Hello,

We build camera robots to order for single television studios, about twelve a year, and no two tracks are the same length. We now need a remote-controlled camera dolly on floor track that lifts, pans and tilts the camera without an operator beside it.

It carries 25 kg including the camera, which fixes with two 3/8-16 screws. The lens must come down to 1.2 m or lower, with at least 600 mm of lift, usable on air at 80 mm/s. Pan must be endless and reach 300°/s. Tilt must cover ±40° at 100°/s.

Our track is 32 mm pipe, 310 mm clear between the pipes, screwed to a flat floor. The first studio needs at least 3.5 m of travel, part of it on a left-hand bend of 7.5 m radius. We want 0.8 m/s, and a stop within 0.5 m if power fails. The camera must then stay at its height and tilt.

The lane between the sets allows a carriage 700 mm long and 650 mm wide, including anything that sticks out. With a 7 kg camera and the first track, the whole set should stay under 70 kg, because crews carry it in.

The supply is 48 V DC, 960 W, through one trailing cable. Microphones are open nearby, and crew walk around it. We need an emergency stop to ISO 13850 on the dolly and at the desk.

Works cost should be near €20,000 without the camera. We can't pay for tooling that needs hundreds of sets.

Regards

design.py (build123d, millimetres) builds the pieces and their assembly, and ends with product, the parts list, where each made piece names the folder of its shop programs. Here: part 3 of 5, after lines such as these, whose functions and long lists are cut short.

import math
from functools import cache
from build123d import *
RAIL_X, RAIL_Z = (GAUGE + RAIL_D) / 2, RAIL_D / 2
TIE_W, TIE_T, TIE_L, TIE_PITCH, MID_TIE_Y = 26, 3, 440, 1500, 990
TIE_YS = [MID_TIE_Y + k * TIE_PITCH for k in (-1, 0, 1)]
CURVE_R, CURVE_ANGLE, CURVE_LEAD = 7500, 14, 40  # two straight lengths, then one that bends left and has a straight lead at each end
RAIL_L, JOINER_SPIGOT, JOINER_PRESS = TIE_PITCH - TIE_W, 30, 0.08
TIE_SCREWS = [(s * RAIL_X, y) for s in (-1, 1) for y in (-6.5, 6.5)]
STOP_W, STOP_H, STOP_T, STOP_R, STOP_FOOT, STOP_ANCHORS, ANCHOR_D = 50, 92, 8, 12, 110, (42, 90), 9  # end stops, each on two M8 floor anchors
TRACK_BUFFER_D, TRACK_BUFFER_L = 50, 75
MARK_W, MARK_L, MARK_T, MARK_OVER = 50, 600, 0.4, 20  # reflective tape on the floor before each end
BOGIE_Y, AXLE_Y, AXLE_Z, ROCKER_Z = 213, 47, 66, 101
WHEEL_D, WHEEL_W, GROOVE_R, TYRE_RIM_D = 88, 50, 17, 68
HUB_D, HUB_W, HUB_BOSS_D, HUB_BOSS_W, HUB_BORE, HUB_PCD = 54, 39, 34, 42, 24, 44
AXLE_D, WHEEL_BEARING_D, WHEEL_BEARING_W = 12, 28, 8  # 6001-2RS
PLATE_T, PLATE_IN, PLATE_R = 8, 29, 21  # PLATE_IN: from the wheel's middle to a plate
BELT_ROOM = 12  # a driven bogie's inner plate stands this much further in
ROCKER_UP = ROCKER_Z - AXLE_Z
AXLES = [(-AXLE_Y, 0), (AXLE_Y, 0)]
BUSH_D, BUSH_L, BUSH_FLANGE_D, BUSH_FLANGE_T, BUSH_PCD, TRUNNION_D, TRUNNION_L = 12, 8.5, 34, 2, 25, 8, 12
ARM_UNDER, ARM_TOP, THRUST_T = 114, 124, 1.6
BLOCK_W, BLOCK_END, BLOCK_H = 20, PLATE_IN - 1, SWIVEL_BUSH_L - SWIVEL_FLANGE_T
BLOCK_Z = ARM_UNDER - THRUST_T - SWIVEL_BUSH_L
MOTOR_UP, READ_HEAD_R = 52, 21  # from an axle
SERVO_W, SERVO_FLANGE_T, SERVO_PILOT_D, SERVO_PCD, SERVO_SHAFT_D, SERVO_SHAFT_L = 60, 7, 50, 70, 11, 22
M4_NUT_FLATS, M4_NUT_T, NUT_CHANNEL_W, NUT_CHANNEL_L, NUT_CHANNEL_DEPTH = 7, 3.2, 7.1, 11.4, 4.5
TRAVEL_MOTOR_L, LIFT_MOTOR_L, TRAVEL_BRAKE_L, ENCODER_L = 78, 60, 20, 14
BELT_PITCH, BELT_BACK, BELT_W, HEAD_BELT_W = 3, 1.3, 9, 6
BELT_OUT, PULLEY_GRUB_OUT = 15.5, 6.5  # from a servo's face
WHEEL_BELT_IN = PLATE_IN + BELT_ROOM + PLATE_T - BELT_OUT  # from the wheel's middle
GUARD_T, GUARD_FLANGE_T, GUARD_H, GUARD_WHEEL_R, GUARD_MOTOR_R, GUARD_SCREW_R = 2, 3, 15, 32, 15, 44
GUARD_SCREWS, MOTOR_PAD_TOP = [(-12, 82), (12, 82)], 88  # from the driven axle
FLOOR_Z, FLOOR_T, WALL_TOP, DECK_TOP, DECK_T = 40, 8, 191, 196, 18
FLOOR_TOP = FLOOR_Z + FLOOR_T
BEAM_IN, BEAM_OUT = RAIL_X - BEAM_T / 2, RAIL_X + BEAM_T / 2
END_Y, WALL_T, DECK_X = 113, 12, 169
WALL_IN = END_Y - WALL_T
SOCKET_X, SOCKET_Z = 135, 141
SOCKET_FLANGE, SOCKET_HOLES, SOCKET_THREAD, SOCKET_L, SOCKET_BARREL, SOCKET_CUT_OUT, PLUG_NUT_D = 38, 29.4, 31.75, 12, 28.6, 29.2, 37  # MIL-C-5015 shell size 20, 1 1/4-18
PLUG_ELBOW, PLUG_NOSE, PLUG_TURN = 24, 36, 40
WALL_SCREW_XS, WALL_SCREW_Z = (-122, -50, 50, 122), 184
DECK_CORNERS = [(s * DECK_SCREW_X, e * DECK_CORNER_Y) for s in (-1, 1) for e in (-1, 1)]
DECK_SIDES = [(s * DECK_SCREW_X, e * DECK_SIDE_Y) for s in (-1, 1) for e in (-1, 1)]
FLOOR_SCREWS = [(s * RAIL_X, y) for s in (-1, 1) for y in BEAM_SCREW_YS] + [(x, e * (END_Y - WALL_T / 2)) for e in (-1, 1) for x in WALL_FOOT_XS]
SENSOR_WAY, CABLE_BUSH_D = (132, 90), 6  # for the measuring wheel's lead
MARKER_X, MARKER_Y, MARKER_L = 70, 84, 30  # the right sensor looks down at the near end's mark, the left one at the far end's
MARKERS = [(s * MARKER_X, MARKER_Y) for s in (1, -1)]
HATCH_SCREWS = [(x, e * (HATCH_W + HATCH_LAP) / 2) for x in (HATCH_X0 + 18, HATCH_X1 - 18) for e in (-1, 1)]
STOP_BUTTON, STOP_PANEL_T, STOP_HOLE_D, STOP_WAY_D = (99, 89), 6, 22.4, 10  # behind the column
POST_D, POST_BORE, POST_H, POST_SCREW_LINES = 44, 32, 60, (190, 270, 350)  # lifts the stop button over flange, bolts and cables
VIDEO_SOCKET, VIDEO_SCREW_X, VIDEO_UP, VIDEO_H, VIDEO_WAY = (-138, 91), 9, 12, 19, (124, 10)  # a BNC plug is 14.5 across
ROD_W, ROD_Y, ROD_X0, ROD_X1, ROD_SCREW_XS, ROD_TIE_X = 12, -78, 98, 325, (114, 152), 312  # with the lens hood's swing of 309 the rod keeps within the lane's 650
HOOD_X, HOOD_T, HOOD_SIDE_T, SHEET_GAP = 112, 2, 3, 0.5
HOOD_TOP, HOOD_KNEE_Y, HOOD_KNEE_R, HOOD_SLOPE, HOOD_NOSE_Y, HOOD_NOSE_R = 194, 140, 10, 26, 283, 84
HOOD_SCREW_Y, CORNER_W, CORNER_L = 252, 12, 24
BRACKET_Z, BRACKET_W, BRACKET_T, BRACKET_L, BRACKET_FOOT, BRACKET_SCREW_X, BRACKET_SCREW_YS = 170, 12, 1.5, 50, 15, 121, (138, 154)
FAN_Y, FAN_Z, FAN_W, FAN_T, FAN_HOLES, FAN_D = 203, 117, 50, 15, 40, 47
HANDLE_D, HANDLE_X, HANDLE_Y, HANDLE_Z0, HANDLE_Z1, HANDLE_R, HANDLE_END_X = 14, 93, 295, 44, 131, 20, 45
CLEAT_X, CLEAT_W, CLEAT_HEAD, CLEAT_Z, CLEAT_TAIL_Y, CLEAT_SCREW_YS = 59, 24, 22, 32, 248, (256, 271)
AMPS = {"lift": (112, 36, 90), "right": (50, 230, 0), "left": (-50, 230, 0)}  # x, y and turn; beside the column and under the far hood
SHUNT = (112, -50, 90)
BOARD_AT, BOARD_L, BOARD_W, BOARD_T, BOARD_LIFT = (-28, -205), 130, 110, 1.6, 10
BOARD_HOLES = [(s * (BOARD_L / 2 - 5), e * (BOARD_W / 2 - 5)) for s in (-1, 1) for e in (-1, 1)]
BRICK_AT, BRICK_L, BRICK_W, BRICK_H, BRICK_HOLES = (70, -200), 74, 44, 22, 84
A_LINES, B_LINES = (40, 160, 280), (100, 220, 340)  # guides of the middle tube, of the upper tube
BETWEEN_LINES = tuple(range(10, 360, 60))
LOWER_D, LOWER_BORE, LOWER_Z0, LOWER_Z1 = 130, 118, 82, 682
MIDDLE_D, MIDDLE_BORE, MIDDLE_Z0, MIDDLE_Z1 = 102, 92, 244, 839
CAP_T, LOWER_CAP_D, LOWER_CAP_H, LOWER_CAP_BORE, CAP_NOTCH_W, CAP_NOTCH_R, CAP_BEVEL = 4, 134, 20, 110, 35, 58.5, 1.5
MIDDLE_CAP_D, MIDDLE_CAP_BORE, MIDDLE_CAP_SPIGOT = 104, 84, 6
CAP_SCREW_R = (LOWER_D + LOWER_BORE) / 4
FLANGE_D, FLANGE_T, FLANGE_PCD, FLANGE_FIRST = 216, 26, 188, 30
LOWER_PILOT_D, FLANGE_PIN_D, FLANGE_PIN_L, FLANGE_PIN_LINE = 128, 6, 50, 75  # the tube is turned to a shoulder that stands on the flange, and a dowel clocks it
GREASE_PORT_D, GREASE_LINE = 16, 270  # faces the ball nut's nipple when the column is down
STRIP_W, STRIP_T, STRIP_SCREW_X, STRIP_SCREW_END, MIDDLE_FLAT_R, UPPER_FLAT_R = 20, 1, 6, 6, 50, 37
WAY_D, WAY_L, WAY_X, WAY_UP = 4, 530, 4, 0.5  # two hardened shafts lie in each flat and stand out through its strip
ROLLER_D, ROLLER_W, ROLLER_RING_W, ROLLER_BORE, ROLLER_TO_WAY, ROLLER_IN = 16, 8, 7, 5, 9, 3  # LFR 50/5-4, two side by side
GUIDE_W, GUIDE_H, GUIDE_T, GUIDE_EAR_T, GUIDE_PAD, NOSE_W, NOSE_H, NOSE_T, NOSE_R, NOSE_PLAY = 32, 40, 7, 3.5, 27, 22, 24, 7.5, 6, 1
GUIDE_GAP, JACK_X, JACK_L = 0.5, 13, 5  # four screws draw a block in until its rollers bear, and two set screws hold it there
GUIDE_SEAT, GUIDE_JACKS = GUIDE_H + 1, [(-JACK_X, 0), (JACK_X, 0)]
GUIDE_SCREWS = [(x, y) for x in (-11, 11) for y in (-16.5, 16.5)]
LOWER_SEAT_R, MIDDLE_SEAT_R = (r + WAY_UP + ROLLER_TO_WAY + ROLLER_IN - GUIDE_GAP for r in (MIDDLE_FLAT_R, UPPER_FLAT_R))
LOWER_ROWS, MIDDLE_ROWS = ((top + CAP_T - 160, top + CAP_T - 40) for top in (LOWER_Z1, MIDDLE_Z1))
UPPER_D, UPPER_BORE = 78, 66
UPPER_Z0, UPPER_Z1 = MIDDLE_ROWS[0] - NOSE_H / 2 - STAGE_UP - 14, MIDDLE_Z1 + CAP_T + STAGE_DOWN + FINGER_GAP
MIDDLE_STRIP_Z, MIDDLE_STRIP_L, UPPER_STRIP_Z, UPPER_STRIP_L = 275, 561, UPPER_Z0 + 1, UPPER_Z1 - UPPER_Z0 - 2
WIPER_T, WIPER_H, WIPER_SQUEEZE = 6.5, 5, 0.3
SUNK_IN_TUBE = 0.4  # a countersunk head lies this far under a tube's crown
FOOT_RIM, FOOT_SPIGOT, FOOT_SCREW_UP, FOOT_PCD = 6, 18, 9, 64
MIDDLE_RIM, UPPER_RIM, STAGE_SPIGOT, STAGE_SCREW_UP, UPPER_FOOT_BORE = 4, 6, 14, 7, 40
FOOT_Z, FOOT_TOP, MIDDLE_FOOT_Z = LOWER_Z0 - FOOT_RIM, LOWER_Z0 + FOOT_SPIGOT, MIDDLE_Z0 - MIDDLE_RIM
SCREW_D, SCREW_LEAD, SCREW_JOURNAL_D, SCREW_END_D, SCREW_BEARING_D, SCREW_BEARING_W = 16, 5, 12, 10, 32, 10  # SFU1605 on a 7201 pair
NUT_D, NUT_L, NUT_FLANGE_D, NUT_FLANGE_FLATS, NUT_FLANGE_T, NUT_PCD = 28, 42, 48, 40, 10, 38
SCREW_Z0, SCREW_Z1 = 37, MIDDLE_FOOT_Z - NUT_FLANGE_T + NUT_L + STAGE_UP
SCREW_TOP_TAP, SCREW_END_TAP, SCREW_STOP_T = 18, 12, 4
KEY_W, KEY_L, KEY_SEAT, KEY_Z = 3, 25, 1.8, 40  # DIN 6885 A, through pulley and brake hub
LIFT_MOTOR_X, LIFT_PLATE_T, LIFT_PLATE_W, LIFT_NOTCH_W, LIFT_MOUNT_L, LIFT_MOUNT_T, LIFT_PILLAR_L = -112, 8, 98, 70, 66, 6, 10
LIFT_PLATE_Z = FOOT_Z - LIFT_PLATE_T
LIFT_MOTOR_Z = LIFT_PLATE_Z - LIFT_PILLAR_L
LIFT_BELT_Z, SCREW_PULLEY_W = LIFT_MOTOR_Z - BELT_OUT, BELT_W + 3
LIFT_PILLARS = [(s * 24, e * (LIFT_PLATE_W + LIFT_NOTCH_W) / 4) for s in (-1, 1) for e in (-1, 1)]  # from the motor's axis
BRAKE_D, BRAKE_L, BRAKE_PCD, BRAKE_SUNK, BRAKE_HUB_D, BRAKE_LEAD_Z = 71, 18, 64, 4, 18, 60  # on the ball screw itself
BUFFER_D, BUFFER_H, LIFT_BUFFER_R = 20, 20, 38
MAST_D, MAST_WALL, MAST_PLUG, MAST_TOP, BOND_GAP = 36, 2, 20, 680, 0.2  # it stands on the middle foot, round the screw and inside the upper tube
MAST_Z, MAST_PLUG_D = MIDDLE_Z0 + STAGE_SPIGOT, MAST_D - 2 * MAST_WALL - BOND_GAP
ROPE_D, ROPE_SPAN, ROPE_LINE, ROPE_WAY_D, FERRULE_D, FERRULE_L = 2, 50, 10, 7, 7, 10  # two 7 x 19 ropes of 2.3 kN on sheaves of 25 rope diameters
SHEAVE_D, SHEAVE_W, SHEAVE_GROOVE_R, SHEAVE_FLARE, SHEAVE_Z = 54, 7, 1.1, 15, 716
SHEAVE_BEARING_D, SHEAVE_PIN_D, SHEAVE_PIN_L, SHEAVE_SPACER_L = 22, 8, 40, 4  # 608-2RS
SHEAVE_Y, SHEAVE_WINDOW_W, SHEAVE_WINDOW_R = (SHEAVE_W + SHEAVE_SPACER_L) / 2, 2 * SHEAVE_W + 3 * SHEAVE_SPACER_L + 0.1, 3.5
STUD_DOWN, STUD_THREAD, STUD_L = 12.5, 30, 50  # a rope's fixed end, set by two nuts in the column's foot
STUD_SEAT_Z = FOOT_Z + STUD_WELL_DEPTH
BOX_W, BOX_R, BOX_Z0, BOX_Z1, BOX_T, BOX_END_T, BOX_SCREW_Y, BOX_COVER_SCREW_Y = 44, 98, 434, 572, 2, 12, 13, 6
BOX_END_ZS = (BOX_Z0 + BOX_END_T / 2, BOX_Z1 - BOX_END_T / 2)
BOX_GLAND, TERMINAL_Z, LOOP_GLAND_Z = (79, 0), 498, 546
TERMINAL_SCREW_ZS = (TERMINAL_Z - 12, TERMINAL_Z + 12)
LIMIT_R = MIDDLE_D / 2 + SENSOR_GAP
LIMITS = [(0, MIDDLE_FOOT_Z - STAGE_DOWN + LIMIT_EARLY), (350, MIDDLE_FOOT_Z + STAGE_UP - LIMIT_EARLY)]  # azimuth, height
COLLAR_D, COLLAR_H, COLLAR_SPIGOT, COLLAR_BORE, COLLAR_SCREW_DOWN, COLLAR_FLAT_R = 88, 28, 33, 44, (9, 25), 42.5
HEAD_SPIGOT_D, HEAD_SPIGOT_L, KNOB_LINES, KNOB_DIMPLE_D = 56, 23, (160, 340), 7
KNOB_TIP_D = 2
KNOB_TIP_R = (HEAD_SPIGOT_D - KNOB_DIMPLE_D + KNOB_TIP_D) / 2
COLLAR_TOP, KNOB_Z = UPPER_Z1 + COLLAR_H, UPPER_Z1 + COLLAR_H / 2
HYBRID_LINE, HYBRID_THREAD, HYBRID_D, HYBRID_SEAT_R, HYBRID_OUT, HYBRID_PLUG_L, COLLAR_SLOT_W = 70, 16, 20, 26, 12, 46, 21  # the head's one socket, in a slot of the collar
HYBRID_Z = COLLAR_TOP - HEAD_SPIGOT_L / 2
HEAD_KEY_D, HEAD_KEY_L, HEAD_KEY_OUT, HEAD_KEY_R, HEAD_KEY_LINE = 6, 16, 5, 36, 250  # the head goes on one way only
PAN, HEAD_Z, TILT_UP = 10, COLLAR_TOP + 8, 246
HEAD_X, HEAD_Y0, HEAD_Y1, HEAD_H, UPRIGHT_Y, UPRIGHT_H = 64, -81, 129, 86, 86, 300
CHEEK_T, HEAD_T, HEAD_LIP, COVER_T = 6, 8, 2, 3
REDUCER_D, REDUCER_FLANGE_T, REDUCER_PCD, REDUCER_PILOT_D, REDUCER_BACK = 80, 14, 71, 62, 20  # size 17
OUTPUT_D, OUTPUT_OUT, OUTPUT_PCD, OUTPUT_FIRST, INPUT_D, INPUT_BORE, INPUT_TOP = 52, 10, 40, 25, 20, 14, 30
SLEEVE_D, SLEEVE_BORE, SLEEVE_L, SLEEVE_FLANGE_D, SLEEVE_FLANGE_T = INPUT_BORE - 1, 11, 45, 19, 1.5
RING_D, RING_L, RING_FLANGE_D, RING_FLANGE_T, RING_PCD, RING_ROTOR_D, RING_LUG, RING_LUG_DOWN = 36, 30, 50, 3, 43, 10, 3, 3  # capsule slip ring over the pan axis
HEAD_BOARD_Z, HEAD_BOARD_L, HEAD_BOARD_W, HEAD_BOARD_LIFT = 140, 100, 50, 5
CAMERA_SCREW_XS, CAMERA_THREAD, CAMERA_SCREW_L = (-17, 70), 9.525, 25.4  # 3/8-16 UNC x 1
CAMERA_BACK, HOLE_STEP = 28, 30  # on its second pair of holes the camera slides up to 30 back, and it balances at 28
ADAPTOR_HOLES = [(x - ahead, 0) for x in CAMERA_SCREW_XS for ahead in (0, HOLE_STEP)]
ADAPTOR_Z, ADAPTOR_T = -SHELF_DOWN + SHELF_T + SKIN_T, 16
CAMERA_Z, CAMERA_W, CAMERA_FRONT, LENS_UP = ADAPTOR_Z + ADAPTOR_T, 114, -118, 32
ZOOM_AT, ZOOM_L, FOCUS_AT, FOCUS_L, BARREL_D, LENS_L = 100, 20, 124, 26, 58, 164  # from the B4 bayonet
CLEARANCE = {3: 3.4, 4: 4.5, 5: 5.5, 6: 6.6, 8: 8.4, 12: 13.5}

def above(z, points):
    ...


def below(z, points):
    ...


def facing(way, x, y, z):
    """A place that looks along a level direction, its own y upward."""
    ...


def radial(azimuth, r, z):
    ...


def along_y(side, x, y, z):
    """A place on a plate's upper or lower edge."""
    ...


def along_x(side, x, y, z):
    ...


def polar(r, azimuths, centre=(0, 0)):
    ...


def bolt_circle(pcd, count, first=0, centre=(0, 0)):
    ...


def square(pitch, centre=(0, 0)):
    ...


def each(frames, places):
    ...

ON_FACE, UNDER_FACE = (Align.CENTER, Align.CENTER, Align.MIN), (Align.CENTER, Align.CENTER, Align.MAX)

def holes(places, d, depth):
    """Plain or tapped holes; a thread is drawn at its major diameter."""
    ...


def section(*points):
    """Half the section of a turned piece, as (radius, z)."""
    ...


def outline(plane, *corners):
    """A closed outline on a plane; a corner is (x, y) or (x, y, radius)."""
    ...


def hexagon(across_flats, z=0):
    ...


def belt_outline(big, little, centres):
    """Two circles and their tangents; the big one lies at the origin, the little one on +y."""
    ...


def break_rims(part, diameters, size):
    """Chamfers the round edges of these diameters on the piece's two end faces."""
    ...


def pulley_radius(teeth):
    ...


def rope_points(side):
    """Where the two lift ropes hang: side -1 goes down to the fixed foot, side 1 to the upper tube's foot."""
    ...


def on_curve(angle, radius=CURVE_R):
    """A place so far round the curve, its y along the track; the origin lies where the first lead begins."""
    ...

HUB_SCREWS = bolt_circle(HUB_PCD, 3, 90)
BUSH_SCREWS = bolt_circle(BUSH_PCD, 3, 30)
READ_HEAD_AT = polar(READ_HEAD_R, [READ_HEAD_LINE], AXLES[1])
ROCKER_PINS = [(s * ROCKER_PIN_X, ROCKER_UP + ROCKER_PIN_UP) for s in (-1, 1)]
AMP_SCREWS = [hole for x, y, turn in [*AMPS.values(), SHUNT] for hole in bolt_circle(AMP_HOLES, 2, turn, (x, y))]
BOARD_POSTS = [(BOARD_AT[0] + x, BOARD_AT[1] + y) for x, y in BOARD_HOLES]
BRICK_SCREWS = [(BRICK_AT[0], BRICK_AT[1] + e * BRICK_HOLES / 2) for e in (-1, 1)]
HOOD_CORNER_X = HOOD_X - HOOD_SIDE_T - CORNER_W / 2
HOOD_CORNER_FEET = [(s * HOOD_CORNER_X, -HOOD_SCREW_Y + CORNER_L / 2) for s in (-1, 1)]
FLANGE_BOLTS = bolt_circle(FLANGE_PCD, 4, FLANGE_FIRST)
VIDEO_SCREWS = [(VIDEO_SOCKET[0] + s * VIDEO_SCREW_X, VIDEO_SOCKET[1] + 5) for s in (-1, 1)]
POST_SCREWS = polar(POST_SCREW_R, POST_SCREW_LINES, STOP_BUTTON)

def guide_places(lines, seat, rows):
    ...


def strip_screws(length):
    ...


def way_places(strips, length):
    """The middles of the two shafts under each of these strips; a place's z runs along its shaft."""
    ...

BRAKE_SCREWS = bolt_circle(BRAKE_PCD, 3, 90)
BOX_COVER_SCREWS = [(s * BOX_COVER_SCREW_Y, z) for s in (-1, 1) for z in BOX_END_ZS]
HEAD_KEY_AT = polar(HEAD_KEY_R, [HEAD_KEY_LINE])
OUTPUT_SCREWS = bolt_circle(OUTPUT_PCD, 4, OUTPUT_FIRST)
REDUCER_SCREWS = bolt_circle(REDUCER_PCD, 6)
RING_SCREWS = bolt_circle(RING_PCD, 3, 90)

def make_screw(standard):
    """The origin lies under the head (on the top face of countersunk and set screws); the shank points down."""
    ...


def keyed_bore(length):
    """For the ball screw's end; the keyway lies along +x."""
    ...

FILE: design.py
@cache
def make_brake_hub():
    """z = 0 butts on the screw's shoulder, the other end on the pulley."""
    length = LIFT_PLATE_Z - LIFT_BELT_Z - SCREW_PULLEY_W / 2
    with BuildPart() as p:
        Cylinder(BRAKE_HUB_D / 2, length, align=UNDER_FACE)
        keyed_bore(length)
    return p.part


@cache
def make_key():
    with BuildPart() as p:
        with BuildSketch():
            SlotOverall(KEY_L, KEY_W, rotation=90)
        extrude(amount=KEY_W)
    return p.part


@cache
def make_belt(large, small, centres, width):
    """The large pulley stands at the origin, the small one on +y."""
    big, little = pulley_radius(large), pulley_radius(small)
    with BuildPart() as p:
        extrude(belt_outline(big + BELT_BACK, little + BELT_BACK, centres), width / 2, both=True)
        extrude(belt_outline(big, little, centres), width / 2, both=True, mode=Mode.SUBTRACT)
    return p.part


@cache
def make_ball_screw():
    """Ends machined by its maker: a keyway and M4 below, M12 x 1 for the lock nut, M8 in the top. z = 0 is its lower end."""
    length, thread_z, shoulder = SCREW_Z1 - SCREW_Z0, LIFT_PLATE_Z - SCREW_Z0, FOOT_Z + 2 * SCREW_BEARING_W - SCREW_Z0
    with BuildPart() as p:
        revolve(section((0, 0), (SCREW_END_D / 2, 0), (SCREW_END_D / 2, thread_z), (SCREW_JOURNAL_D / 2, thread_z), (SCREW_JOURNAL_D / 2, shoulder), (SCREW_D / 2, shoulder), (SCREW_D / 2, length), (0, length)), Axis.Z)
        with Locations(radial(0, SCREW_END_D / 2 - KEY_SEAT, KEY_Z + KEY_L / 2 - SCREW_Z0)):
            add(make_key(), mode=Mode.SUBTRACT)
        holes(above(length, [(0, 0)]), 8, SCREW_TOP_TAP)
        holes(below(0, [(0, 0)]), 4, SCREW_END_TAP)
    return p.part


@cache
def make_ball_nut():
    """The flange's flats face the ropes, its grease nipple the port."""
    with BuildPart() as p:
        with BuildSketch():
            Circle(NUT_FLANGE_D / 2)
            Rectangle(NUT_FLANGE_FLATS, 2 * NUT_FLANGE_D, mode=Mode.INTERSECT)
        extrude(amount=-NUT_FLANGE_T)
        Cylinder(NUT_D / 2, NUT_L - NUT_FLANGE_T, align=ON_FACE)
        with Locations(radial(GREASE_LINE, NUT_FLANGE_D / 2, -NUT_FLANGE_T / 2)):
            Cylinder(3, 18)
        Hole(SCREW_D / 2 + 0.05)
        holes(above(0, bolt_circle(NUT_PCD, 4, 45)), CLEARANCE[5], NUT_FLANGE_T)
    return p.part


@cache
def make_rope_stud():
    """z = 0 is the end of its thread, where a key holds it while its nuts are set."""
    with BuildPart() as p:
        Cylinder(2, STUD_THREAD, align=ON_FACE)
        Cylinder(1.9, STUD_L, align=ON_FACE)
        extrude(hexagon(2), 2.5, mode=Mode.SUBTRACT)
    return p.part


@cache
def make_reducer_case():
    """z = 0 is its mounting face; the pilot and the output point down."""
    with BuildPart() as p:
        revolve(section((OUTPUT_D / 2 + 0.05, -7), (REDUCER_PILOT_D / 2, -7), (REDUCER_PILOT_D / 2, 0), (REDUCER_D / 2, 0), (REDUCER_D / 2, REDUCER_FLANGE_T), (30, REDUCER_FLANGE_T), (30, REDUCER_BACK),
                        (INPUT_D / 2 + 0.05, REDUCER_BACK), (INPUT_D / 2 + 0.05, 6.05), (OUTPUT_D / 2 + 0.05, 6.05)), Axis.Z)
        holes(above(REDUCER_FLANGE_T, REDUCER_SCREWS), CLEARANCE[4], REDUCER_FLANGE_T)
    return p.part


@cache
def make_reducer_output():
    with BuildPart() as p:
        with Locations((0, 0, -OUTPUT_OUT)):
            Cylinder(OUTPUT_D / 2, OUTPUT_OUT + 6, align=ON_FACE)
        Hole(INPUT_BORE / 2)
        holes(below(-OUTPUT_OUT, OUTPUT_SCREWS), 5, 11)
    return p.part


@cache
def make_reducer_input():
    with BuildPart() as p:
        with Locations((0, 0, INPUT_TOP)):
            Cylinder(INPUT_D / 2, INPUT_TOP - 6.1, align=UNDER_FACE)
        Hole(INPUT_BORE / 2)
        with Locations((INPUT_D / 2 - 0.5, 0, REDUCER_BACK + 1)):
            Box(1, INPUT_D, INPUT_TOP, align=(Align.MIN, Align.CENTER, Align.MIN), mode=Mode.SUBTRACT)
    return p.part


@cache
def make_module(length, width, height, pitch, thread):
    """A potted amplifier or converter on a base plate with two ears along x, ribbed on its sides."""
    with BuildPart() as p:
        with BuildSketch():
            RectangleRounded(pitch + 2 * thread + 1, width, 2)
        extrude(amount=2)
        Box(length, width, height, align=ON_FACE)
        with Locations([(x, s * width / 2, height / 2 + 2) for s in (-1, 1) for x in (-length / 4, 0, length / 4)]):
            Box(3, 3, height - 4, mode=Mode.SUBTRACT)
        holes(above(2, [(-pitch / 2, 0), (pitch / 2, 0)]), CLEARANCE[thread], 2)
    return p.part


@cache
def make_sensor(length):
    """An M8 x 1 barrel; z = 0 is its sensing face."""
    with BuildPart() as p:
        Cylinder(4, length, align=ON_FACE)
        break_rims(p, [8], 0.5)
    return p.part


@cache
def make_magnet_ring():
    with BuildPart() as p:
        Cylinder(HUB_D / 2 - 1, 4, align=ON_FACE)
        Hole(HUB_BOSS_D / 2 + 0.05)
    return p.part


@cache
def make_socket():
    with BuildPart() as p:
        with BuildSketch():
            RectangleRounded(SOCKET_FLANGE, SOCKET_FLANGE, 4)
        extrude(amount=3)
        Cylinder(SOCKET_THREAD / 2, 3 + SOCKET_L, align=ON_FACE)
        Cylinder(SOCKET_BARREL / 2, WALL_T + 2, align=UNDER_FACE)
        holes(above(3 + SOCKET_L, [(0, 0)]), SOCKET_THREAD - 6, 9)
        with Locations(above(3, bolt_circle(12, 6))):
            Cylinder(1.2, SOCKET_L - 2, align=ON_FACE)
        holes(above(3, square(SOCKET_HOLES)), CLEARANCE[3], 3)
    return p.part


@cache
def make_elbow_plug():
    """z = 0 is its coupling nut's mouth; the cable leaves along +x."""
    with BuildPart() as p:
        Cylinder(PLUG_NUT_D / 2, 13, align=ON_FACE)
        Cylinder(11, PLUG_ELBOW + 11, align=ON_FACE)
        fillet(p.edges().sort_by(Axis.Z)[-1], 6)
        with Locations(along_x(1, 0, 0, PLUG_ELBOW)):
            Cylinder(8.5, PLUG_NOSE, align=ON_FACE)
        holes(below(0, [(0, 0)]), SOCKET_THREAD, SOCKET_L - 3)
    return p.part


@cache
def make_hybrid_socket():
    """z = 0 lies on its seat; it has a thread at each end."""
    with BuildPart() as p:
        with Locations((0, 0, -8)):
            Cylinder(HYBRID_THREAD / 2, HYBRID_OUT + 8, align=ON_FACE)
        extrude(hexagon(HYBRID_D - 3), 3)
        Cylinder(HYBRID_D / 2, 1, align=ON_FACE)
        holes(above(HYBRID_OUT, [(0, 0)]), HYBRID_THREAD - 4, 6)
    return p.part


@cache
def make_hybrid_plug():
    """z = 0 is its coupling nut's mouth."""
    r = HYBRID_D / 2
    with BuildPart() as p:
        revolve(section((0, 0), (r, 0), (r, 28), (r - 1.5, 29), (r - 1.5, HYBRID_PLUG_L - 4), (r - 2.5, HYBRID_PLUG_L), (0, HYBRID_PLUG_L)), Axis.Z)
        holes(below(0, [(0, 0)]), HYBRID_THREAD, HYBRID_OUT - 4)
    return p.part


@cache
def make_slip_ring():
    """z = 0 is its flange's underside."""
    with BuildPart() as p:
        Cylinder(RING_FLANGE_D / 2, RING_FLANGE_T, align=ON_FACE)
        Cylinder(RING_D / 2, RING_L, align=ON_FACE)
        holes(below(0, [(0, 0)]), RING_ROTOR_D + 0.1, RING_L - 4.9)
        holes(above(RING_FLANGE_T, RING_SCREWS), CLEARANCE[3], RING_FLANGE_T)
    return p.part


@cache
def make_slip_ring_rotor():
    with BuildPart() as p:
        Cylinder(RING_ROTOR_D / 2, RING_L - 5, align=ON_FACE)
        Cylinder(RING_ROTOR_D / 2, 2 * RING_LUG_DOWN, align=UNDER_FACE)
        with Locations((0, 0, -RING_LUG_DOWN)):
            Box(SLEEVE_D, RING_LUG, RING_LUG)
    return p.part


@cache
def make_video_socket():
    """A BNC bulkhead block; its barrel points to -y."""
    with BuildPart() as p:
        with Locations((0, 5, 0)):
            Box(2 * VIDEO_SCREW_X + 8, 12, VIDEO_H, align=ON_FACE)
        chamfer(p.edges().group_by(Axis.Z)[-1], 1)
        with Locations(along_y(-1, 0, 0, VIDEO_UP)):
            Cylinder(4.8, 28, align=ON_FACE)
            Cylinder(5.5, 12, align=ON_FACE)
        holes(above(VIDEO_H, [(s * VIDEO_SCREW_X, 5) for s in (-1, 1)]), CLEARANCE[3], VIDEO_H)
    return p.part

@cache
def make_stop_button():
    """For a 22 mm hole; z = 0 lies on the panel."""
    with BuildPart() as p:
        revolve(section((0, -44), (10.5, -44), (10.5, -18), (11, -18), (11, 0), (14, 0), (14, 5), (9, 7), (9, 14), (15, 15), (15, 21), (10, 25), (0, 26)), Axis.Z)
    return p.part


@cache
def make_fan():
    with BuildPart() as p:
        with BuildSketch():
            RectangleRounded(FAN_W, FAN_W, 4)
            Circle(FAN_D / 2, mode=Mode.SUBTRACT)
        extrude(amount=FAN_T)
        with Locations((0, 0, FAN_T / 2)):
            Cylinder(11, FAN_T - 2)
        with PolarLocations(17, 7):
            with Locations(Pos(0, 0, FAN_T / 2) * Rot(40, 0, 0)):
                Box(15, 11, 1)
        holes(above(FAN_T, square(FAN_HOLES)), 3, FAN_T)
    return p.part


@cache
def make_fan_guard():
    with BuildPart() as p:
        with BuildSketch():
            for r in (23, 18.5, 14, 9.5, 5):
                Circle(r + 0.8)
                Circle(r - 0.8, mode=Mode.SUBTRACT)
            Rectangle(FAN_HOLES * math.sqrt(2), 2, rotation=45)
            Rectangle(FAN_HOLES * math.sqrt(2), 2, rotation=-45)
            with Locations(square(FAN_HOLES)):
                Circle(3.5)
                Circle(CLEARANCE[3] / 2, mode=Mode.SUBTRACT)
        extrude(amount=1.6)
    return p.part


@cache
def make_terminal_block():
    """z = 0 lies on the side box's cover."""
    with BuildPart() as p:
        Box(26, 34, 24, align=UNDER_FACE)
        holes(above(0, [(0, z - TERMINAL_Z) for z in TERMINAL_SCREW_ZS]), 3, 8)
    return p.part


@cache
def make_knob():
    """M8 with a cone point; z = 0 is its tip."""
    with BuildPart() as p:
        revolve(section((0, 0), (KNOB_TIP_D / 2, 0), (4, 4 - KNOB_TIP_D / 2), (4, 23), (5.5, 23), (5.5, 31), (10, 32), (10, 37), (9, 38), (0, 38)), Axis.Z)
    return p.part


@cache
def make_camera_screw():
    with BuildPart() as p:
        Cylinder(CAMERA_THREAD / 2, CAMERA_SCREW_L, align=UNDER_FACE)
        Cylinder(7.5, 8, align=ON_FACE)
        break_rims(p, [15], 1)
        extrude(hexagon(6, 8), -4, mode=Mode.SUBTRACT)
    return p.part


# ---------------------------------------------------------------- camera and lens, about the tilt axis
SIDE = Plane.XZ
BASE_LINE = [(-116, -18), (-56, 22), (-56, -14), (62, -16), (92, -46), (140, -46), (162, -28), (174, -28)]


def screw_wells(y, points):
    """Sunk screws in a side that faces -y; points are (x, z)."""
    holes([along_y(-1, x, y, z) for x, z in points], 5, 1.5)


@cache
def make_tripod_adaptor():
    front, back, half, top = -117, 123, 42, ADAPTOR_Z + ADAPTOR_T
    with BuildPart() as p:
        extrude(outline(SIDE, (front + 6, ADAPTOR_Z), (back - 6, ADAPTOR_Z), (back, ADAPTOR_Z + 6), (back, top), (front, top), (front, ADAPTOR_Z + 6)), half, both=True)
        with BuildSketch(Plane.XY.offset(ADAPTOR_Z)):
            with Locations(((front + back) / 2, 0)):
                RectangleRounded(back - front, 2 * half, 8)
        extrude(amount=ADAPTOR_T, mode=Mode.INTERSECT)
        with Locations((-16, -43, ADAPTOR_Z + 2), (18, -43, ADAPTOR_Z + 2)):
            Box(24, 8, ADAPTOR_T + 2, align=ON_FACE)
        with Locations([along_y(-1, x, -half, top - 7) for x in (-100, 110)]):
            Cylinder(2.5, 1.5, align=ON_FACE)
        holes(below(ADAPTOR_Z, ADAPTOR_HOLES), CAMERA_THREAD, 13)
    return p.part


@cache
def make_camera_base():
    """The chassis with the shoulder arch."""
    with BuildPart() as p:
        extrude(outline(SIDE, (-120, CAMERA_Z), (-98, CAMERA_Z), (-55, -24, 20), (20, -22, 40), (46, -36, 20), (60, CAMERA_Z), (152, CAMERA_Z), *reversed(BASE_LINE), (-124, -40, 8)), CAMERA_W / 2 - 1, both=True)
        chamfer(p.edges().filter_by(Plane.XZ), 2)
        screw_wells(1 - CAMERA_W / 2, [(-106, -46), (44, -26), (150, -45)])
        with Locations([along_x(-1, -118, y, -50) for y in (-28, -14, 0)]):
            Cylinder(3, 8, align=ON_FACE)
    return p.part


@cache
def make_camera_body():
    with BuildPart() as p:
        extrude(outline(SIDE, *BASE_LINE, (190, 22, 50), (180, 56), (208, 84, 12), (204, 128, 10), (-27, 127, 10), (-58, 98), (-114, 94, 10)), CAMERA_W / 2, both=True)
        chamfer(p.edges().filter_by(Plane.XZ), 4)
        extrude(outline(SIDE, (-104, 90), (0, 90), (0, 128), (-80, 122, 6), (-104, 112, 6)), 26, both=True)
        with BuildSketch(Plane.YZ.offset(-110)):
            with Locations((0, 40)):
                RectangleRounded(84, 106, 14)
        extrude(amount=CAMERA_FRONT + 110)
        extrude(outline(SIDE.offset(CAMERA_W / 2), (-44, -8), (62, -10), (94, -40), (138, -40), (170, -12, 20), (178, 40, 40), (140, 84, 50), (74, 88, 50)), 2.5)
        with Locations((-118, 0, 116)):
            Box(30, 20, 20)
        with Locations(along_x(-1, CAMERA_FRONT, -30, 76)):
            Cylinder(6, 6, align=ON_FACE)
        screw_wells(-CAMERA_W / 2, [(-102, 82), (-28, 113), (-100, 4), (182, 110)])
        screw_wells(-CAMERA_W / 2 - 2.5, [(-24, -3), (136, -15)])
    return p.part


@cache
def make_cheek_pad():
    with BuildPart() as p:
        extrude(outline(SIDE.offset(CAMERA_W / 2), (-52, -9), (72, 92, 50), (142, 88, 52), (176, 58), (194, 78, 8), (160, 108, 30), (118, 122, 40), (62, 122, 40), (6, 76, 6), (-16, 98, 18), (-58, 94, 22), (-74, 54, 30), (-52, 24)), 4)
        screw_wells(-CAMERA_W / 2 - 4, [(150, 94)])
    return p.part


@cache
def make_camera_handle():
    with BuildPart() as p:
        extrude(outline(SIDE, (-88, 168, 6), (-76, 178, 4), (106, 190), (106, 177), (-80, 163)), 11, both=True)
        for y in (-12, 6):
            extrude(outline(SIDE.offset(y), (-78, 174), (-106, 162, 24), (-103, 108), (-96, 108), (-98, 156, 18), (-76, 165)), 6)
            extrude(outline(SIDE.offset(y), (96, 188), (172, 188, 66), (192, 124), (182, 124), (164, 179, 58), (102, 179), (121, 124), (111, 124), (90, 180)), 6)
        with Locations(along_y(-1, -74, -11, 171)):
            Cylinder(3.5, 3, align=ON_FACE)  # tally lamp
        add(make_camera_body(), mode=Mode.SUBTRACT)
    return p.part


@cache
def make_lens_barrel():
    """z from the bayonet forward, y upward; the drive grip lies on -x, the encoder box on +x."""
    r = BARREL_D / 2
    with BuildPart() as p:
        revolve(section((0, 0), (30, 0), (30, 10), (26, 12), (26, 40), (33, 44), (33, ZOOM_AT - 0.1), (r, ZOOM_AT - 0.1), (r, ZOOM_AT + ZOOM_L + 0.1), (33, ZOOM_AT + ZOOM_L + 0.1), (33, FOCUS_AT - 0.1),
                        (r, FOCUS_AT - 0.1), (r, FOCUS_AT + FOCUS_L + 0.1), (38, FOCUS_AT + FOCUS_L + 0.1), (38, LENS_L), (33, LENS_L), (32, LENS_L - 4), (0, LENS_L - 1)), Axis.Z)
        with Locations((34, 0, 74)):
            Box(18, 50, 48)
        with BuildPart():
            with BuildSketch(Plane.XY.offset(40)):
                with Locations((-59.5, -20)):
                    RectangleRounded(42, 56, 14)
            grip = extrude(amount=116)
            fillet(grip.edges().group_by(Axis.Z)[-1], 8)
        with Locations((-36, -16, 68)):
            Box(30, 40, 50)
        with Locations(along_y(-1, 35, -25, 70)):
            Cylinder(6, 30, align=ON_FACE)
        with Locations(along_y(-1, -52, -44, 62), along_y(-1, -52, -44, 84)):
            Cylinder(6, 16, align=ON_FACE)
        with Locations(along_y(1, 12, 20, 36)):
            Cylinder(2.5, 24, align=ON_FACE)
            with Locations((0, 0, 27)):
                Sphere(7)
    return p.part


@cache
def make_lens_ring(d, length):
    with BuildPart() as p:
        with BuildSketch():
            Circle(d / 2)
            with PolarLocations(d / 2, 36):
                Circle(0.8, mode=Mode.SUBTRACT)
            Circle(BARREL_D / 2 + 0.05, mode=Mode.SUBTRACT)
        extrude(amount=length)
    return p.part


@cache
def make_lens_hood():
    """z = 0 lies on the barrel's front face."""
    with BuildPart() as p:
        for wall, mode in ((0, Mode.ADD), (3, Mode.SUBTRACT)):
            with BuildSketch():
                RectangleRounded(78 - 3 * wall, 78 - 3 * wall, 36 - 1.5 * wall)
            with BuildSketch(Plane.XY.offset(40)):
                RectangleRounded(110 - 2 * wall, 102 - 2 * wall, 10 - wall)
            loft(mode=mode)
        with Locations(along_y(1, 0, 48, 35)):
            Cylinder(3, 6, align=ON_FACE)
    return p.part


@cache
def make_grip_strap():
    with BuildPart() as p:
        extrude(outline(Plane.YZ.offset(-65), (-48, 48), (-68, 70, 40), (-68, 130, 40), (-48, 148), (-48, 142), (-63, 128, 35), (-63, 72, 35), (-48, 54)), -14)
    return p.part


# ================================================================ where each copy stands
COPIES = []  # (copy, piece, body, unit, place); a unit is a set that is built aside
SCREWS = {}  # piece: its standard


def put(piece, body, places, unit=""):
    for place in places if isinstance(places, list) else [places]:
        COPIES.append((f"{piece}-{len(where(piece)) + 1}", piece, body, unit, place))


def screw(piece, standard, body, places, unit=""):
    SCREWS[piece] = standard
    put(piece, body, places, unit)


def where(piece):
    return [place for _, name, _, _, place in COPIES if name == piece]


def named(piece, unit=""):
    return [copy for copy, name, _, of, _ in COPIES if name == piece and of.startswith(unit)]


def screws(piece):
    return [at * make_screw(SCREWS[piece]) for at in where(piece)]


FLIP = Rot(0, 180, 0)
SIDES, ENDS = {"left": -1, "right": 1}, {"near": -1, "far": 1}


CURVE = Pos(0, TIE_YS[-1] + TIE_W / 2)
TIES = [*[Pos(0, y) for y in TIE_YS], CURVE * on_curve(CURVE_ANGLE) * Pos(0, CURVE_LEAD + TIE_W / 2)]
STOP_BEYOND = TIE_W / 2 + JOINER_SPIGOT
SHORT_OF_END = TRACK_BUFFER_L - STOP_BEYOND + WHEEL_D / 2 + AXLE_Y + BOGIE_Y  # from an end tie to the column, with the tyres on the buffers


def place_track():
    for k, tie in enumerate(TIES):
        put("Cross tie", "track", tie, f"tie {k}")
        put("Rail joiner", "track", [tie * facing((0, -1), s * RAIL_X, 0, RAIL_Z) for s in (-1, 1)], f"tie {k}")
        screw("Tie screw", "ISO10642 M3x12", "track", each([tie], below(0, TIE_SCREWS)), f"tie {k}")
    for k, y in enumerate(TIE_YS[:-1]):
        put("Rail", "track", [facing((0, 1), s * RAIL_X, y + TIE_W / 2, RAIL_Z) for s in (-1, 1)], f"length {k}")
    put("Inner curved rail", "track", CURVE * Pos(-RAIL_X, 0, RAIL_Z))
    put("Outer curved rail", "track", CURVE * Pos(RAIL_X, 0, RAIL_Z))
    stops = each([TIES[0] * Rot(0, 0, 180), TIES[-1]], [facing((1, 0), s * RAIL_X, STOP_BEYOND, 0) for s in (1, -1)])
    put("End stop", "track", stops)
    put("Track buffer", "track", each(stops, [along_x(-1, 0, AXLE_Z, 0)]))
    screw("End stop screw", "ISO4762 M8x20", "track", each(stops, [along_x(1, STOP_T, AXLE_Z, 0)]))
    to_mark = SHORT_OF_END - MARK_OVER + MARK_L / 2
    back = math.degrees((to_mark - MARKER_Y - CURVE_LEAD - TIE_W / 2) / CURVE_R)
    put("End mark", "track", [TIES[0] * Pos(MARKER_X, to_mark + MARKER_Y), CURVE * on_curve(CURVE_ANGLE - back) * Pos(-MARKER_X, 0)])


def place_bogie(end, side):
    corner, s, y, driven = f"{end} {side}", SIDES[side], ENDS[end] * BOGIE_Y, end == "far"
    rocker, room = f"{corner} rocker", BELT_ROOM * driven
    kingpin = Pos(s * RAIL_X, y) * Rot(0, 0, 90 - 90 * s)
    block = kingpin * Pos(0, 0, BLOCK_Z)
    put("Long swivel block" if driven else "Swivel block", f"{corner} swivel", block, corner)
    put("Swivel bush", f"{corner} swivel", block * Pos(0, 0, BLOCK_H), corner)
    put("Trunnion", f"{corner} swivel", each([block], [along_x(1, BLOCK_END, 0, ROCKER_Z - BLOCK_Z), along_x(-1, -BLOCK_END - room, 0, ROCKER_Z - BLOCK_Z)]), corner)
    for piece, z in (("Kingpin", ARM_UNDER - THRUST_T), ("Thrust washer", ARM_UNDER - THRUST_T), ("Kingpin nut", ARM_TOP)):
        put(piece, "dolly", kingpin * Pos(0, 0, z), corner)
    outer, inner = facing((s, 0), s * (RAIL_X + PLATE_IN), y, AXLE_Z), facing((-s, 0), s * (RAIL_X - PLATE_IN - room), y, AXLE_Z)
    put("Bogie plate", rocker, outer, f"{corner} outside")
    put(f"{side.capitalize()} motor plate" if driven else "Sensor plate" if s > 0 else "Inner plate", rocker, inner, f"{corner} inside")
    put("Rocker stop pin", rocker, each([inner], below(PLATE_T, ROCKER_PINS)), corner)
    bushes = each([outer, inner], above(PLATE_T, [(0, ROCKER_UP)]))
    put("Rocker bush", rocker, bushes, corner)
    screw("Bush screw", "ISO7380 M3x10", rocker, each(bushes, above(BUSH_FLANGE_T, BUSH_SCREWS)), corner)
    screw("Axle screw", "ISO10642 M6x16", rocker, each([outer, inner], above(PLATE_T, AXLES)), corner)
    for which, out in (("inner", -AXLE_Y), ("outer", AXLE_Y)):
        wheel, at = f"{corner} {which} wheel", facing((s, 0), s * RAIL_X, y + ENDS[end] * out, AXLE_Z)
        bearings = [at * turn * Pos(0, 0, HUB_BOSS_W / 2 - WHEEL_BEARING_W) for turn in (Pos(), FLIP)]
        hub_face = at * FLIP * Pos(0, 0, HUB_W / 2)
        put("Wheel hub", wheel, at, wheel)
        put("Tyre", wheel, at, wheel)
        put("Wheel bearing outer ring", wheel, bearings, wheel)
        put("Wheel bearing inner ring", rocker, bearings, wheel)
        put("Bearing spacer", rocker, at, wheel)
        put("Long axle" if driven else "Axle", rocker, at, wheel)
        put("Long spacer" if driven else "Axle spacer", rocker, at * FLIP * Pos(0, 0, HUB_BOSS_W / 2), wheel)
        if driven and which == "inner":
            put("Wheel pulley", wheel, hub_face, wheel)
            screw("Wheel pulley screw", "ISO4762 M4x16", wheel, each([hub_face], above(8, HUB_SCREWS)), wheel)
        if corner == "near right" and which == "outer":
            put("Magnet ring", wheel, hub_face, wheel)
            put("Read head", rocker, each([inner], above(-4.5, READ_HEAD_AT)), corner)
            put("Sensor nut", rocker, each([inner], above(PLATE_T, READ_HEAD_AT)), corner)
    if driven:
        servo = facing((s, 0), s * (RAIL_X - PLATE_IN - room - PLATE_T), y - AXLE_Y, AXLE_Z + MOTOR_UP) * Rot(0, 0, -90 * s)
        place_servo("Travel", servo, rocker, f"{side} travel rotor", TRAVEL_MOTOR_L + TRAVEL_BRAKE_L, corner)
        put("Travel brake", rocker, servo * Pos(0, 0, -TRAVEL_MOTOR_L), corner)
        put("Servo nut", rocker, [at * Rot(0, 0, 90) for at in each([inner], below(NUT_CHANNEL_DEPTH, bolt_circle(SERVO_PCD, 4, 45, (s * AXLE_Y, MOTOR_UP))))], corner)
        put("Travel belt", rocker, facing((s, 0), s * (RAIL_X - WHEEL_BELT_IN), y - AXLE_Y, AXLE_Z), corner)
        guard = facing((s, 0), s * (RAIL_X - PLATE_IN - room), y - AXLE_Y, AXLE_Z)
        put("Travel belt guard", rocker, guard, corner)
        screw("Guard screw", "ISO7380 M3x8", rocker, each([guard], above(GUARD_FLANGE_T, GUARD_SCREWS)), corner)


def place_servo(axis, at, body, rotor, length, unit):
    put(f"{axis} motor", body, at, unit)
    put(f"{axis} motor shaft", rotor, at, unit)
    put(f"{axis} encoder", body, at * Pos(0, 0, -length), unit)
    put("Motor pulley", rotor, at * Pos(0, 0, BELT_OUT), unit)
    screw("Motor pulley set screw", "ISO4026 M4x5", rotor, at * along_x(1, SERVO_SHAFT_D / 2 - 0.5 + 5, 0, PULLEY_GRUB_OUT), unit)
    screw("Servo screw", "ISO4762 M4x14", body, each([at], below(-SERVO_FLANGE_T, bolt_circle(SERVO_PCD, 4, 45))), unit)


DECK, FLOOR = Pos(0, 0, DECK_TOP), Pos(0, 0, FLOOR_Z)
WALLS = {end: facing((0, e), 0, e * WALL_IN, 0) for end, e in ENDS.items()}
HOODS = {end: facing((e, 0), 0, 0, 0) for end, e in ENDS.items()}
BOARD = Pos(*BOARD_AT, FLOOR_TOP + BOARD_LIFT)


def place_chassis():
    put("Floor plate", "dolly", FLOOR)
    put("Side beam", "dolly", [facing((s, 0), s * BEAM_IN, 0, 0) for s in (-1, 1)])
    put("Near wall", "dolly", WALLS["near"])
    put("Far wall", "dolly", WALLS["far"])
    screw("Floor screw", "ISO10642 M5x16", "dolly", below(FLOOR_Z, FLOOR_SCREWS))
    put("Deck", "dolly", DECK)
    screw("Deck corner screw", "ISO7380 M4x16", "dolly", above(DECK_TOP, DECK_CORNERS))
    screw("Deck side screw", "ISO10642 M4x16", "dolly", above(DECK_TOP, DECK_SIDES))
    washers = each(WALLS.values(), above(WALL_T, [(x, WALL_SCREW_Z) for x in WALL_SCREW_XS]))
    put("Wall washer", "dolly", washers)
    screw("Wall screw", "ISO4762 M5x20", "dolly", each(washers, [Pos(0, 0, 1)]))
    sockets = each([WALLS["near"]], above(WALL_T, [(s * SOCKET_X, SOCKET_Z) for s in (-1, 1)]))
    put("Inlet socket", "dolly", sockets[0])
    put("Head socket", "dolly", sockets[1])
    screw("Socket screw", "ISO7380 M3x10", "dolly", each(sockets, above(3, square(SOCKET_HOLES))))
    put("Elbow plug", "dolly", sockets[1] * Pos(0, 0, 6) * Rot(0, 0, PLUG_TURN))
    put("Video socket", "dolly", DECK * Pos(*VIDEO_SOCKET))
    screw("Video socket screw", "ISO7380 M3x25", "dolly", above(DECK_TOP + VIDEO_H, VIDEO_SCREWS))
    put("Stop post", "dolly", DECK * Pos(*STOP_BUTTON))
    screw("Post screw", "ISO4762 M3x25", "dolly", below(DECK_TOP - DECK_T, POST_SCREWS))
    put("Stop button", "dolly", DECK * Pos(*STOP_BUTTON, POST_H))
    put("Stop button nut", "dolly", below(DECK_TOP + POST_H - STOP_PANEL_T, [STOP_BUTTON]))
    put("Cable bush", "dolly", WALLS["near"] * Pos(*SENSOR_WAY, WALL_T), "wall")
    put("Cable bush", "dolly", DECK * Pos(*VIDEO_WAY), "deck")
    put("Marker sensor", "dolly", above(FLOOR_Z, MARKERS))
    put("Sensor nut", "dolly", above(FLOOR_TOP, MARKERS), "marker")
    put("Lift belt cover", "dolly", FLOOR)
    screw("Hatch screw", "ISO7380 M4x10", "dolly", below(FLOOR_Z - GUARD_FLANGE_T, HATCH_SCREWS))
    put("Cable rod", "dolly", DECK * Pos(ROD_X0, ROD_Y))
    screw("Rod screw", "ISO4762 M5x25", "dolly", above(DECK_TOP + ROD_W, [(x, ROD_Y) for x in ROD_SCREW_XS]))
    screw("Rod tie screw", "ISO7380 M5x10", "dolly", above(DECK_TOP + ROD_W, [(ROD_TIE_X, ROD_Y)]))
    put("Servo amplifier", "dolly", [Pos(x, y, FLOOR_TOP) * Rot(0, 0, turn) for x, y, turn in AMPS.values()])
    put("Shunt regulator", "dolly", Pos(*SHUNT[:2], FLOOR_TOP) * Rot(0, 0, SHUNT[2]))
    put("Converter", "dolly", Pos(*BRICK_AT, FLOOR_TOP) * Rot(0, 0, 90))
    screw("Module screw", "ISO4762 M4x10", "dolly", above(FLOOR_TOP + 2, AMP_SCREWS + BRICK_SCREWS))
    put("Board pillar", "dolly", above(FLOOR_TOP, BOARD_POSTS))
    put("Control board", "dolly", BOARD)
    screw("Board screw", "ISO7380 M3x5", "dolly", each([BOARD], above(BOARD_T, BOARD_HOLES)), "chassis")
    put("Corner block", "dolly", [Pos(s * HOOD_CORNER_X, CORNER_L / 4 - HOOD_SCREW_Y, FLOOR_TOP + CORNER_W / 2) for s in (-1, 1)], "chassis")
    screw("Corner screw", "ISO10642 M4x16", "dolly", below(FLOOR_Z, HOOD_CORNER_FEET), "chassis")


def place_hood(end):
    hood = HOODS[end]
    put("Hood skin", "dolly", hood, end)
    for piece, z in zip(("Fan side", "Plain side") if end == "near" else ("Motor side", "Motor side"), (HOOD_X - HOOD_SIDE_T, -HOOD_X)):
        put(piece, "dolly", hood * Pos(0, 0, z), end)
    brackets = [hood * Plane((END_Y, BRACKET_Z, s * HOOD_X), x_dir=(1, 0, 0), z_dir=(0, -s, 0)).location for s in (-1, 1)]
    put("Hood bracket", "dolly", brackets, end)
    screw("Bracket screw", "ISO7380 M3x5", "dolly", each(brackets, [along_y(1, y - END_Y, BRACKET_T, 0) for y in BRACKET_SCREW_YS]), end)
    screw("Bracket wall screw", "ISO7380 M4x10", "dolly", each(brackets, [along_x(1, BRACKET_T, BRACKET_SCREW_X - HOOD_X, 0)]), end)
    screw("Hood nose screw", "ISO7380 M3x8", "dolly", hood * along_x(1, HOOD_NOSE_Y, FLOOR_Z + FLOOR_T / 2, 0), end)
    cleats = [hood * Pos(HANDLE_Y, HANDLE_Z0, s * CLEAT_X) for s in (-1, 1)]
    put("Handle", "dolly", facing((0, ENDS[end]), 0, ENDS[end] * HANDLE_Y, HANDLE_Z0), end)
    put("Handle cleat", "dolly", cleats, end)
    screw("Handle screw", "ISO7380 M4x16", "dolly", each(cleats, [along_x(1, CLEAT_HEAD / 2, 0, 0)]), end)
    screw("Cleat screw", "ISO10642 M5x16", "dolly", each(cleats, [along_y(-1, y - HANDLE_Y, CLEAT_Z - HANDLE_Z0, 0) for y in CLEAT_SCREW_YS]), end)
    if end == "near":
        point = [(HOOD_SCREW_Y, FLOOR_TOP + CORNER_W / 2)]
        put("Hood side screw", "dolly", each([hood], above(HOOD_X - HOOD_SIDE_T, point) + below(HOOD_SIDE_T - HOOD_X, point)), end)
        put("Fan", "dolly", hood * Pos(FAN_Y, FAN_Z, HOOD_X - HOOD_SIDE_T - FAN_T), end)
        put("Fan guard", "dolly", hood * Pos(FAN_Y, FAN_Z, HOOD_X), end)
        screw("Fan screw", "ISO7380 M3x14", "dolly", each([hood], above(HOOD_X + 1.6, square(FAN_HOLES, (FAN_Y, FAN_Z)))), end)


def place_guides(body, lines, seat, rows, unit):
    for k, at in enumerate(guide_places(lines, seat + GUIDE_GAP, rows), 1):
        put("Guide block", body, at, f"{unit} {k}")
        put("Guide roller", body, [at * along_x(1, s * WAY_X, 0, -ROLLER_IN) for s in (-1, 1)], f"{unit} {k}")
        put("Roller pin", body, at * along_x(1, -NOSE_W / 2, 0, -ROLLER_IN), f"{unit} {k}")
        screw("Guide screw", "ISO7380 M3x8", body, each([at], above(GUIDE_EAR_T, GUIDE_SCREWS)), f"{unit} {k}")
        screw("Guide set screw", f"ISO4026 M3x{JACK_L}", body, each([at], above(JACK_L - GUIDE_GAP, GUIDE_JACKS)), f"{unit} {k}")


LIFT_MOTOR, ROPES = Pos(LIFT_MOTOR_X, 0, LIFT_MOTOR_Z) * FLIP, Rot(0, 0, ROPE_LINE)
BOX_GLANDS = below(BOX_Z0, [BOX_GLAND]) + [along_y(1, BOX_GLAND[0], BOX_W / 2, LOOP_GLAND_Z)]
HYBRID = radial(HYBRID_LINE, HYBRID_SEAT_R, HYBRID_Z)


def place_fixed_column():
    put("Column flange", "dolly", DECK)
    put("Flange pin", "dolly", radial(FLANGE_PIN_LINE, FLANGE_D / 2 - FLANGE_PIN_L, DECK_TOP + FLANGE_T / 2))
    put("Flange washer", "dolly", above(DECK_TOP + FLANGE_T, FLANGE_BOLTS))
    screw("Flange bolt", "ISO4017 M12x45", "dolly", above(DECK_TOP + FLANGE_T + 2.5, FLANGE_BOLTS))
    put("Lower tube", "dolly", Pos(0, 0, LOWER_Z0))
    place_guides("dolly", A_LINES, LOWER_SEAT_R, LOWER_ROWS, "lower guide")
    put("Lower cap", "dolly", Pos(0, 0, LOWER_Z1))
    screw("Cap screw", "ISO7380 M3x10", "dolly", above(LOWER_Z1 + CAP_T, polar(CAP_SCREW_R, BETWEEN_LINES[::2])))
    put("Wiper", "dolly", [Rot(0, 0, a) * Pos(MIDDLE_FLAT_R + STRIP_T - WIPER_SQUEEZE, 0, LOWER_Z1 - WIPER_H) for a in A_LINES], "lower")
    put("Limit switch", "dolly", [radial(a, LIMIT_R, z) for a, z in LIMITS])
    put("Sensor nut", "dolly", [radial(a, d / 2, z) * Rot(0, 0, 30) for (a, z), d in zip(LIMITS, (LOWER_PILOT_D, LOWER_D))], "limit")
    put("Column foot", "dolly", Pos(0, 0, FOOT_Z))
    screw("Foot screw", "ISO10642 M5x14", "dolly", guide_places(BETWEEN_LINES, LOWER_PILOT_D / 2 - SUNK_IN_TUBE, [LOWER_Z0 + FOOT_SCREW_UP]))
    put("Lift buffer", "dolly", above(FOOT_TOP, polar(LIFT_BUFFER_R, B_LINES)))
    put("Rope stud", "dolly", above(STUD_SEAT_Z - STUD_DOWN, rope_points(-1)))
    put("Rope stud nut", "dolly", below(STUD_SEAT_Z, rope_points(-1)), "setting")
    put("Rope stud nut", "dolly", below(STUD_SEAT_Z - M4_NUT_T, rope_points(-1)), "locking")
    bearings = [Pos(0, 0, FOOT_Z + k * SCREW_BEARING_W) for k in (1, 0)]
    put("Screw bearing outer ring", "dolly", bearings)
    put("Screw bearing inner ring", "lift screw", bearings)
    put("Ball screw", "lift screw", Pos(0, 0, SCREW_Z0))
    put("Screw lock nut", "lift screw", below(FOOT_Z, [(0, 0)]))
    put("Stop washer", "lift screw", Pos(0, 0, SCREW_Z1))
    screw("Stop screw", "ISO4762 M8x16", "lift screw", Pos(0, 0, SCREW_Z1 + SCREW_STOP_T))
    put("Screw key", "lift screw", radial(0, SCREW_END_D / 2 - KEY_SEAT, KEY_Z + KEY_L / 2))
    put("Lift brake hub", "lift screw", Pos(0, 0, LIFT_PLATE_Z))
    put("Screw pulley", "lift screw", Pos(0, 0, LIFT_BELT_Z))
    end = below(LIFT_BELT_Z - SCREW_PULLEY_W / 2, [(0, 0)])
    put("Pulley washer", "lift screw", end)
    screw("Pulley screw", "ISO7380 M4x10", "lift screw", each(end, [Pos(0, 0, 1)]))
    put("Lift motor plate", "dolly", Pos(0, 0, LIFT_PLATE_Z))
    screw("Lift plate screw", "ISO10642 M5x16", "dolly", below(LIFT_PLATE_Z, bolt_circle(FOOT_PCD, 4, 45)))
    put("Lift pillar", "dolly", each([Pos(LIFT_MOTOR_X, 0)], below(LIFT_PLATE_Z, LIFT_PILLARS)))
    put("Lift motor mount", "dolly", Pos(LIFT_MOTOR_X, 0, LIFT_MOTOR_Z - LIFT_MOUNT_T))
    screw("Lift mount screw", "ISO4762 M5x12", "dolly", each([Pos(LIFT_MOTOR_X, 0)], below(LIFT_MOTOR_Z - LIFT_MOUNT_T, LIFT_PILLARS)))
    place_servo("Lift", LIFT_MOTOR, "dolly", "lift rotor", LIFT_MOTOR_L, "lift")
    put("Lift brake", "dolly", Pos(0, 0, LIFT_PLATE_Z))
    screw("Brake screw", "ISO4762 M3x20", "dolly", below(LIFT_PLATE_Z - BRAKE_L + BRAKE_SUNK, BRAKE_SCREWS))
    put("Lift belt", "dolly", Pos(0, 0, LIFT_BELT_Z) * Rot(0, 0, 90))
    put("Box bottom", "dolly", Pos(0, 0, BOX_END_ZS[0]))
    put("Box top", "dolly", Pos(0, 0, BOX_END_ZS[1]))
    screw("Box screw", "ISO4762 M4x30", "dolly", [along_x(1, LOWER_SEAT_R + 26, s * BOX_SCREW_Y, z) for s in (-1, 1) for z in BOX_END_ZS])
    put("Box cover", "dolly", Pos(0, 0, BOX_Z0))
    screw("Box cover screw", "ISO7380 M3x6", "dolly", [along_x(1, BOX_R, y, z) for y, z in BOX_COVER_SCREWS])
    put("Terminal block", "dolly", facing((1, 0), BOX_R - BOX_T, 0, TERMINAL_Z))
    screw("Terminal screw", "ISO7380 M3x8", "dolly", [along_x(1, BOX_R, 0, z) for z in TERMINAL_SCREW_ZS])
    put("Large gland", "dolly", BOX_GLANDS[0])
    put("Gland", "dolly", BOX_GLANDS[1], "box")
    put("Gland nut", "dolly", BOX_GLANDS[1] * Pos(0, 0, -BOX_T) * FLIP)

def place_stages():
    middle, upper = "middle stage", "upper stage"
    put("Middle tube", middle, Pos(0, 0, MIDDLE_Z0))
    put("Upper tube", upper, Pos(0, 0, UPPER_Z0))
    for piece, body, strips, length in (("Middle strip", middle, guide_places(A_LINES, MIDDLE_FLAT_R, [MIDDLE_STRIP_Z]), MIDDLE_STRIP_L), ("Upper strip", upper, guide_places(B_LINES, UPPER_FLAT_R, [UPPER_STRIP_Z]), UPPER_STRIP_L)):
        put(piece, body, strips)
        put("Guide shaft", body, each(way_places(strips, length), [Pos(0, 0, -WAY_L / 2)]), body)
        screw(f"{piece} screw", "ISO7380 M3x5" if body == middle else "ISO7380 M3x4", body, each(strips, above(STRIP_T, strip_screws(length))))
    place_guides(middle, B_LINES, MIDDLE_SEAT_R, MIDDLE_ROWS, "middle guide")
    put("Middle cap", middle, Pos(0, 0, MIDDLE_Z1))
    put("Wiper", middle, [Rot(0, 0, a) * Pos(UPPER_FLAT_R + STRIP_T - WIPER_SQUEEZE, 0, MIDDLE_Z1 - MIDDLE_CAP_SPIGOT - WIPER_H) for a in B_LINES], "middle")
    put("Mast", middle, Pos(0, 0, MAST_Z))
    put("Sheave block", middle, ROPES * Pos(0, 0, MAST_TOP))
    pin = ROPES * along_y(1, 0, 0, SHEAVE_Z)
    for k, side in enumerate((1, -1), 1):
        put("Sheave", f"sheave {k}", pin * Pos(0, 0, side * SHEAVE_Y), f"sheave {k}")
        put("Sheave bearing outer ring", f"sheave {k}", pin * Pos(0, 0, side * SHEAVE_Y - SHEAVE_W / 2), f"sheave {k}")
        put("Sheave bearing inner ring", middle, pin * Pos(0, 0, side * SHEAVE_Y - SHEAVE_W / 2), f"sheave {k}")
    put("Sheave spacer", middle, [pin * Pos(0, 0, 2 * k * SHEAVE_Y - SHEAVE_SPACER_L / 2) for k in (1, 0, -1)])
    put("Sheave pin", middle, pin * Pos(0, 0, -SHEAVE_PIN_L / 2))
    put("Middle foot", middle, Pos(0, 0, MIDDLE_FOOT_Z))
    screw("Stage screw", "ISO10642 M4x12", middle, guide_places(BETWEEN_LINES, MIDDLE_D / 2 - SUNK_IN_TUBE, [MIDDLE_Z0 + STAGE_SCREW_UP]), "middle foot")
    put("Ball nut", middle, Pos(0, 0, MIDDLE_FOOT_Z))
    screw("Ball nut screw", "ISO4762 M5x20", middle, below(MIDDLE_FOOT_Z - NUT_FLANGE_T, bolt_circle(NUT_PCD, 4, 45)))
    put("Upper foot", upper, Pos(0, 0, UPPER_Z0 - UPPER_RIM))
    put("Rope sleeve", upper, below(UPPER_Z0 - UPPER_RIM, rope_points(1)))
    screw("Stage screw", "ISO10642 M4x12", upper, guide_places(A_LINES, UPPER_D / 2 - SUNK_IN_TUBE, [UPPER_Z0 + STAGE_SCREW_UP]), "upper foot")
    put("Collar", upper, Pos(0, 0, UPPER_Z1))
    screw("Stage screw", "ISO10642 M4x12", upper, guide_places(BETWEEN_LINES, UPPER_D / 2 - SUNK_IN_TUBE, [UPPER_Z1 - down for down in COLLAR_SCREW_DOWN]), "collar")
    put("Clamp knob", upper, guide_places(KNOB_LINES, KNOB_TIP_R, [KNOB_Z]))
    put("Knob lock nut", upper, guide_places(KNOB_LINES, COLLAR_FLAT_R, [KNOB_Z]))
    put("Head key", upper, above(COLLAR_TOP + HEAD_KEY_OUT - HEAD_KEY_L, HEAD_KEY_AT))


HEAD = Pos(0, 0, HEAD_Z) * Rot(0, 0, PAN)
UPRIGHT = HEAD * facing((0, 1), 0, UPRIGHT_Y, 0)
HEAD_BOARD = UPRIGHT * Pos(0, HEAD_BOARD_Z, HEAD_T + HEAD_BOARD_LIFT)
TILT = HEAD * Pos(0, 0, TILT_UP)
CAMERA_PLACE = TILT * Pos(CAMERA_BACK, 0, 0)
LENS = CAMERA_PLACE * facing((-1, 0), CAMERA_FRONT, 0, LENS_UP)
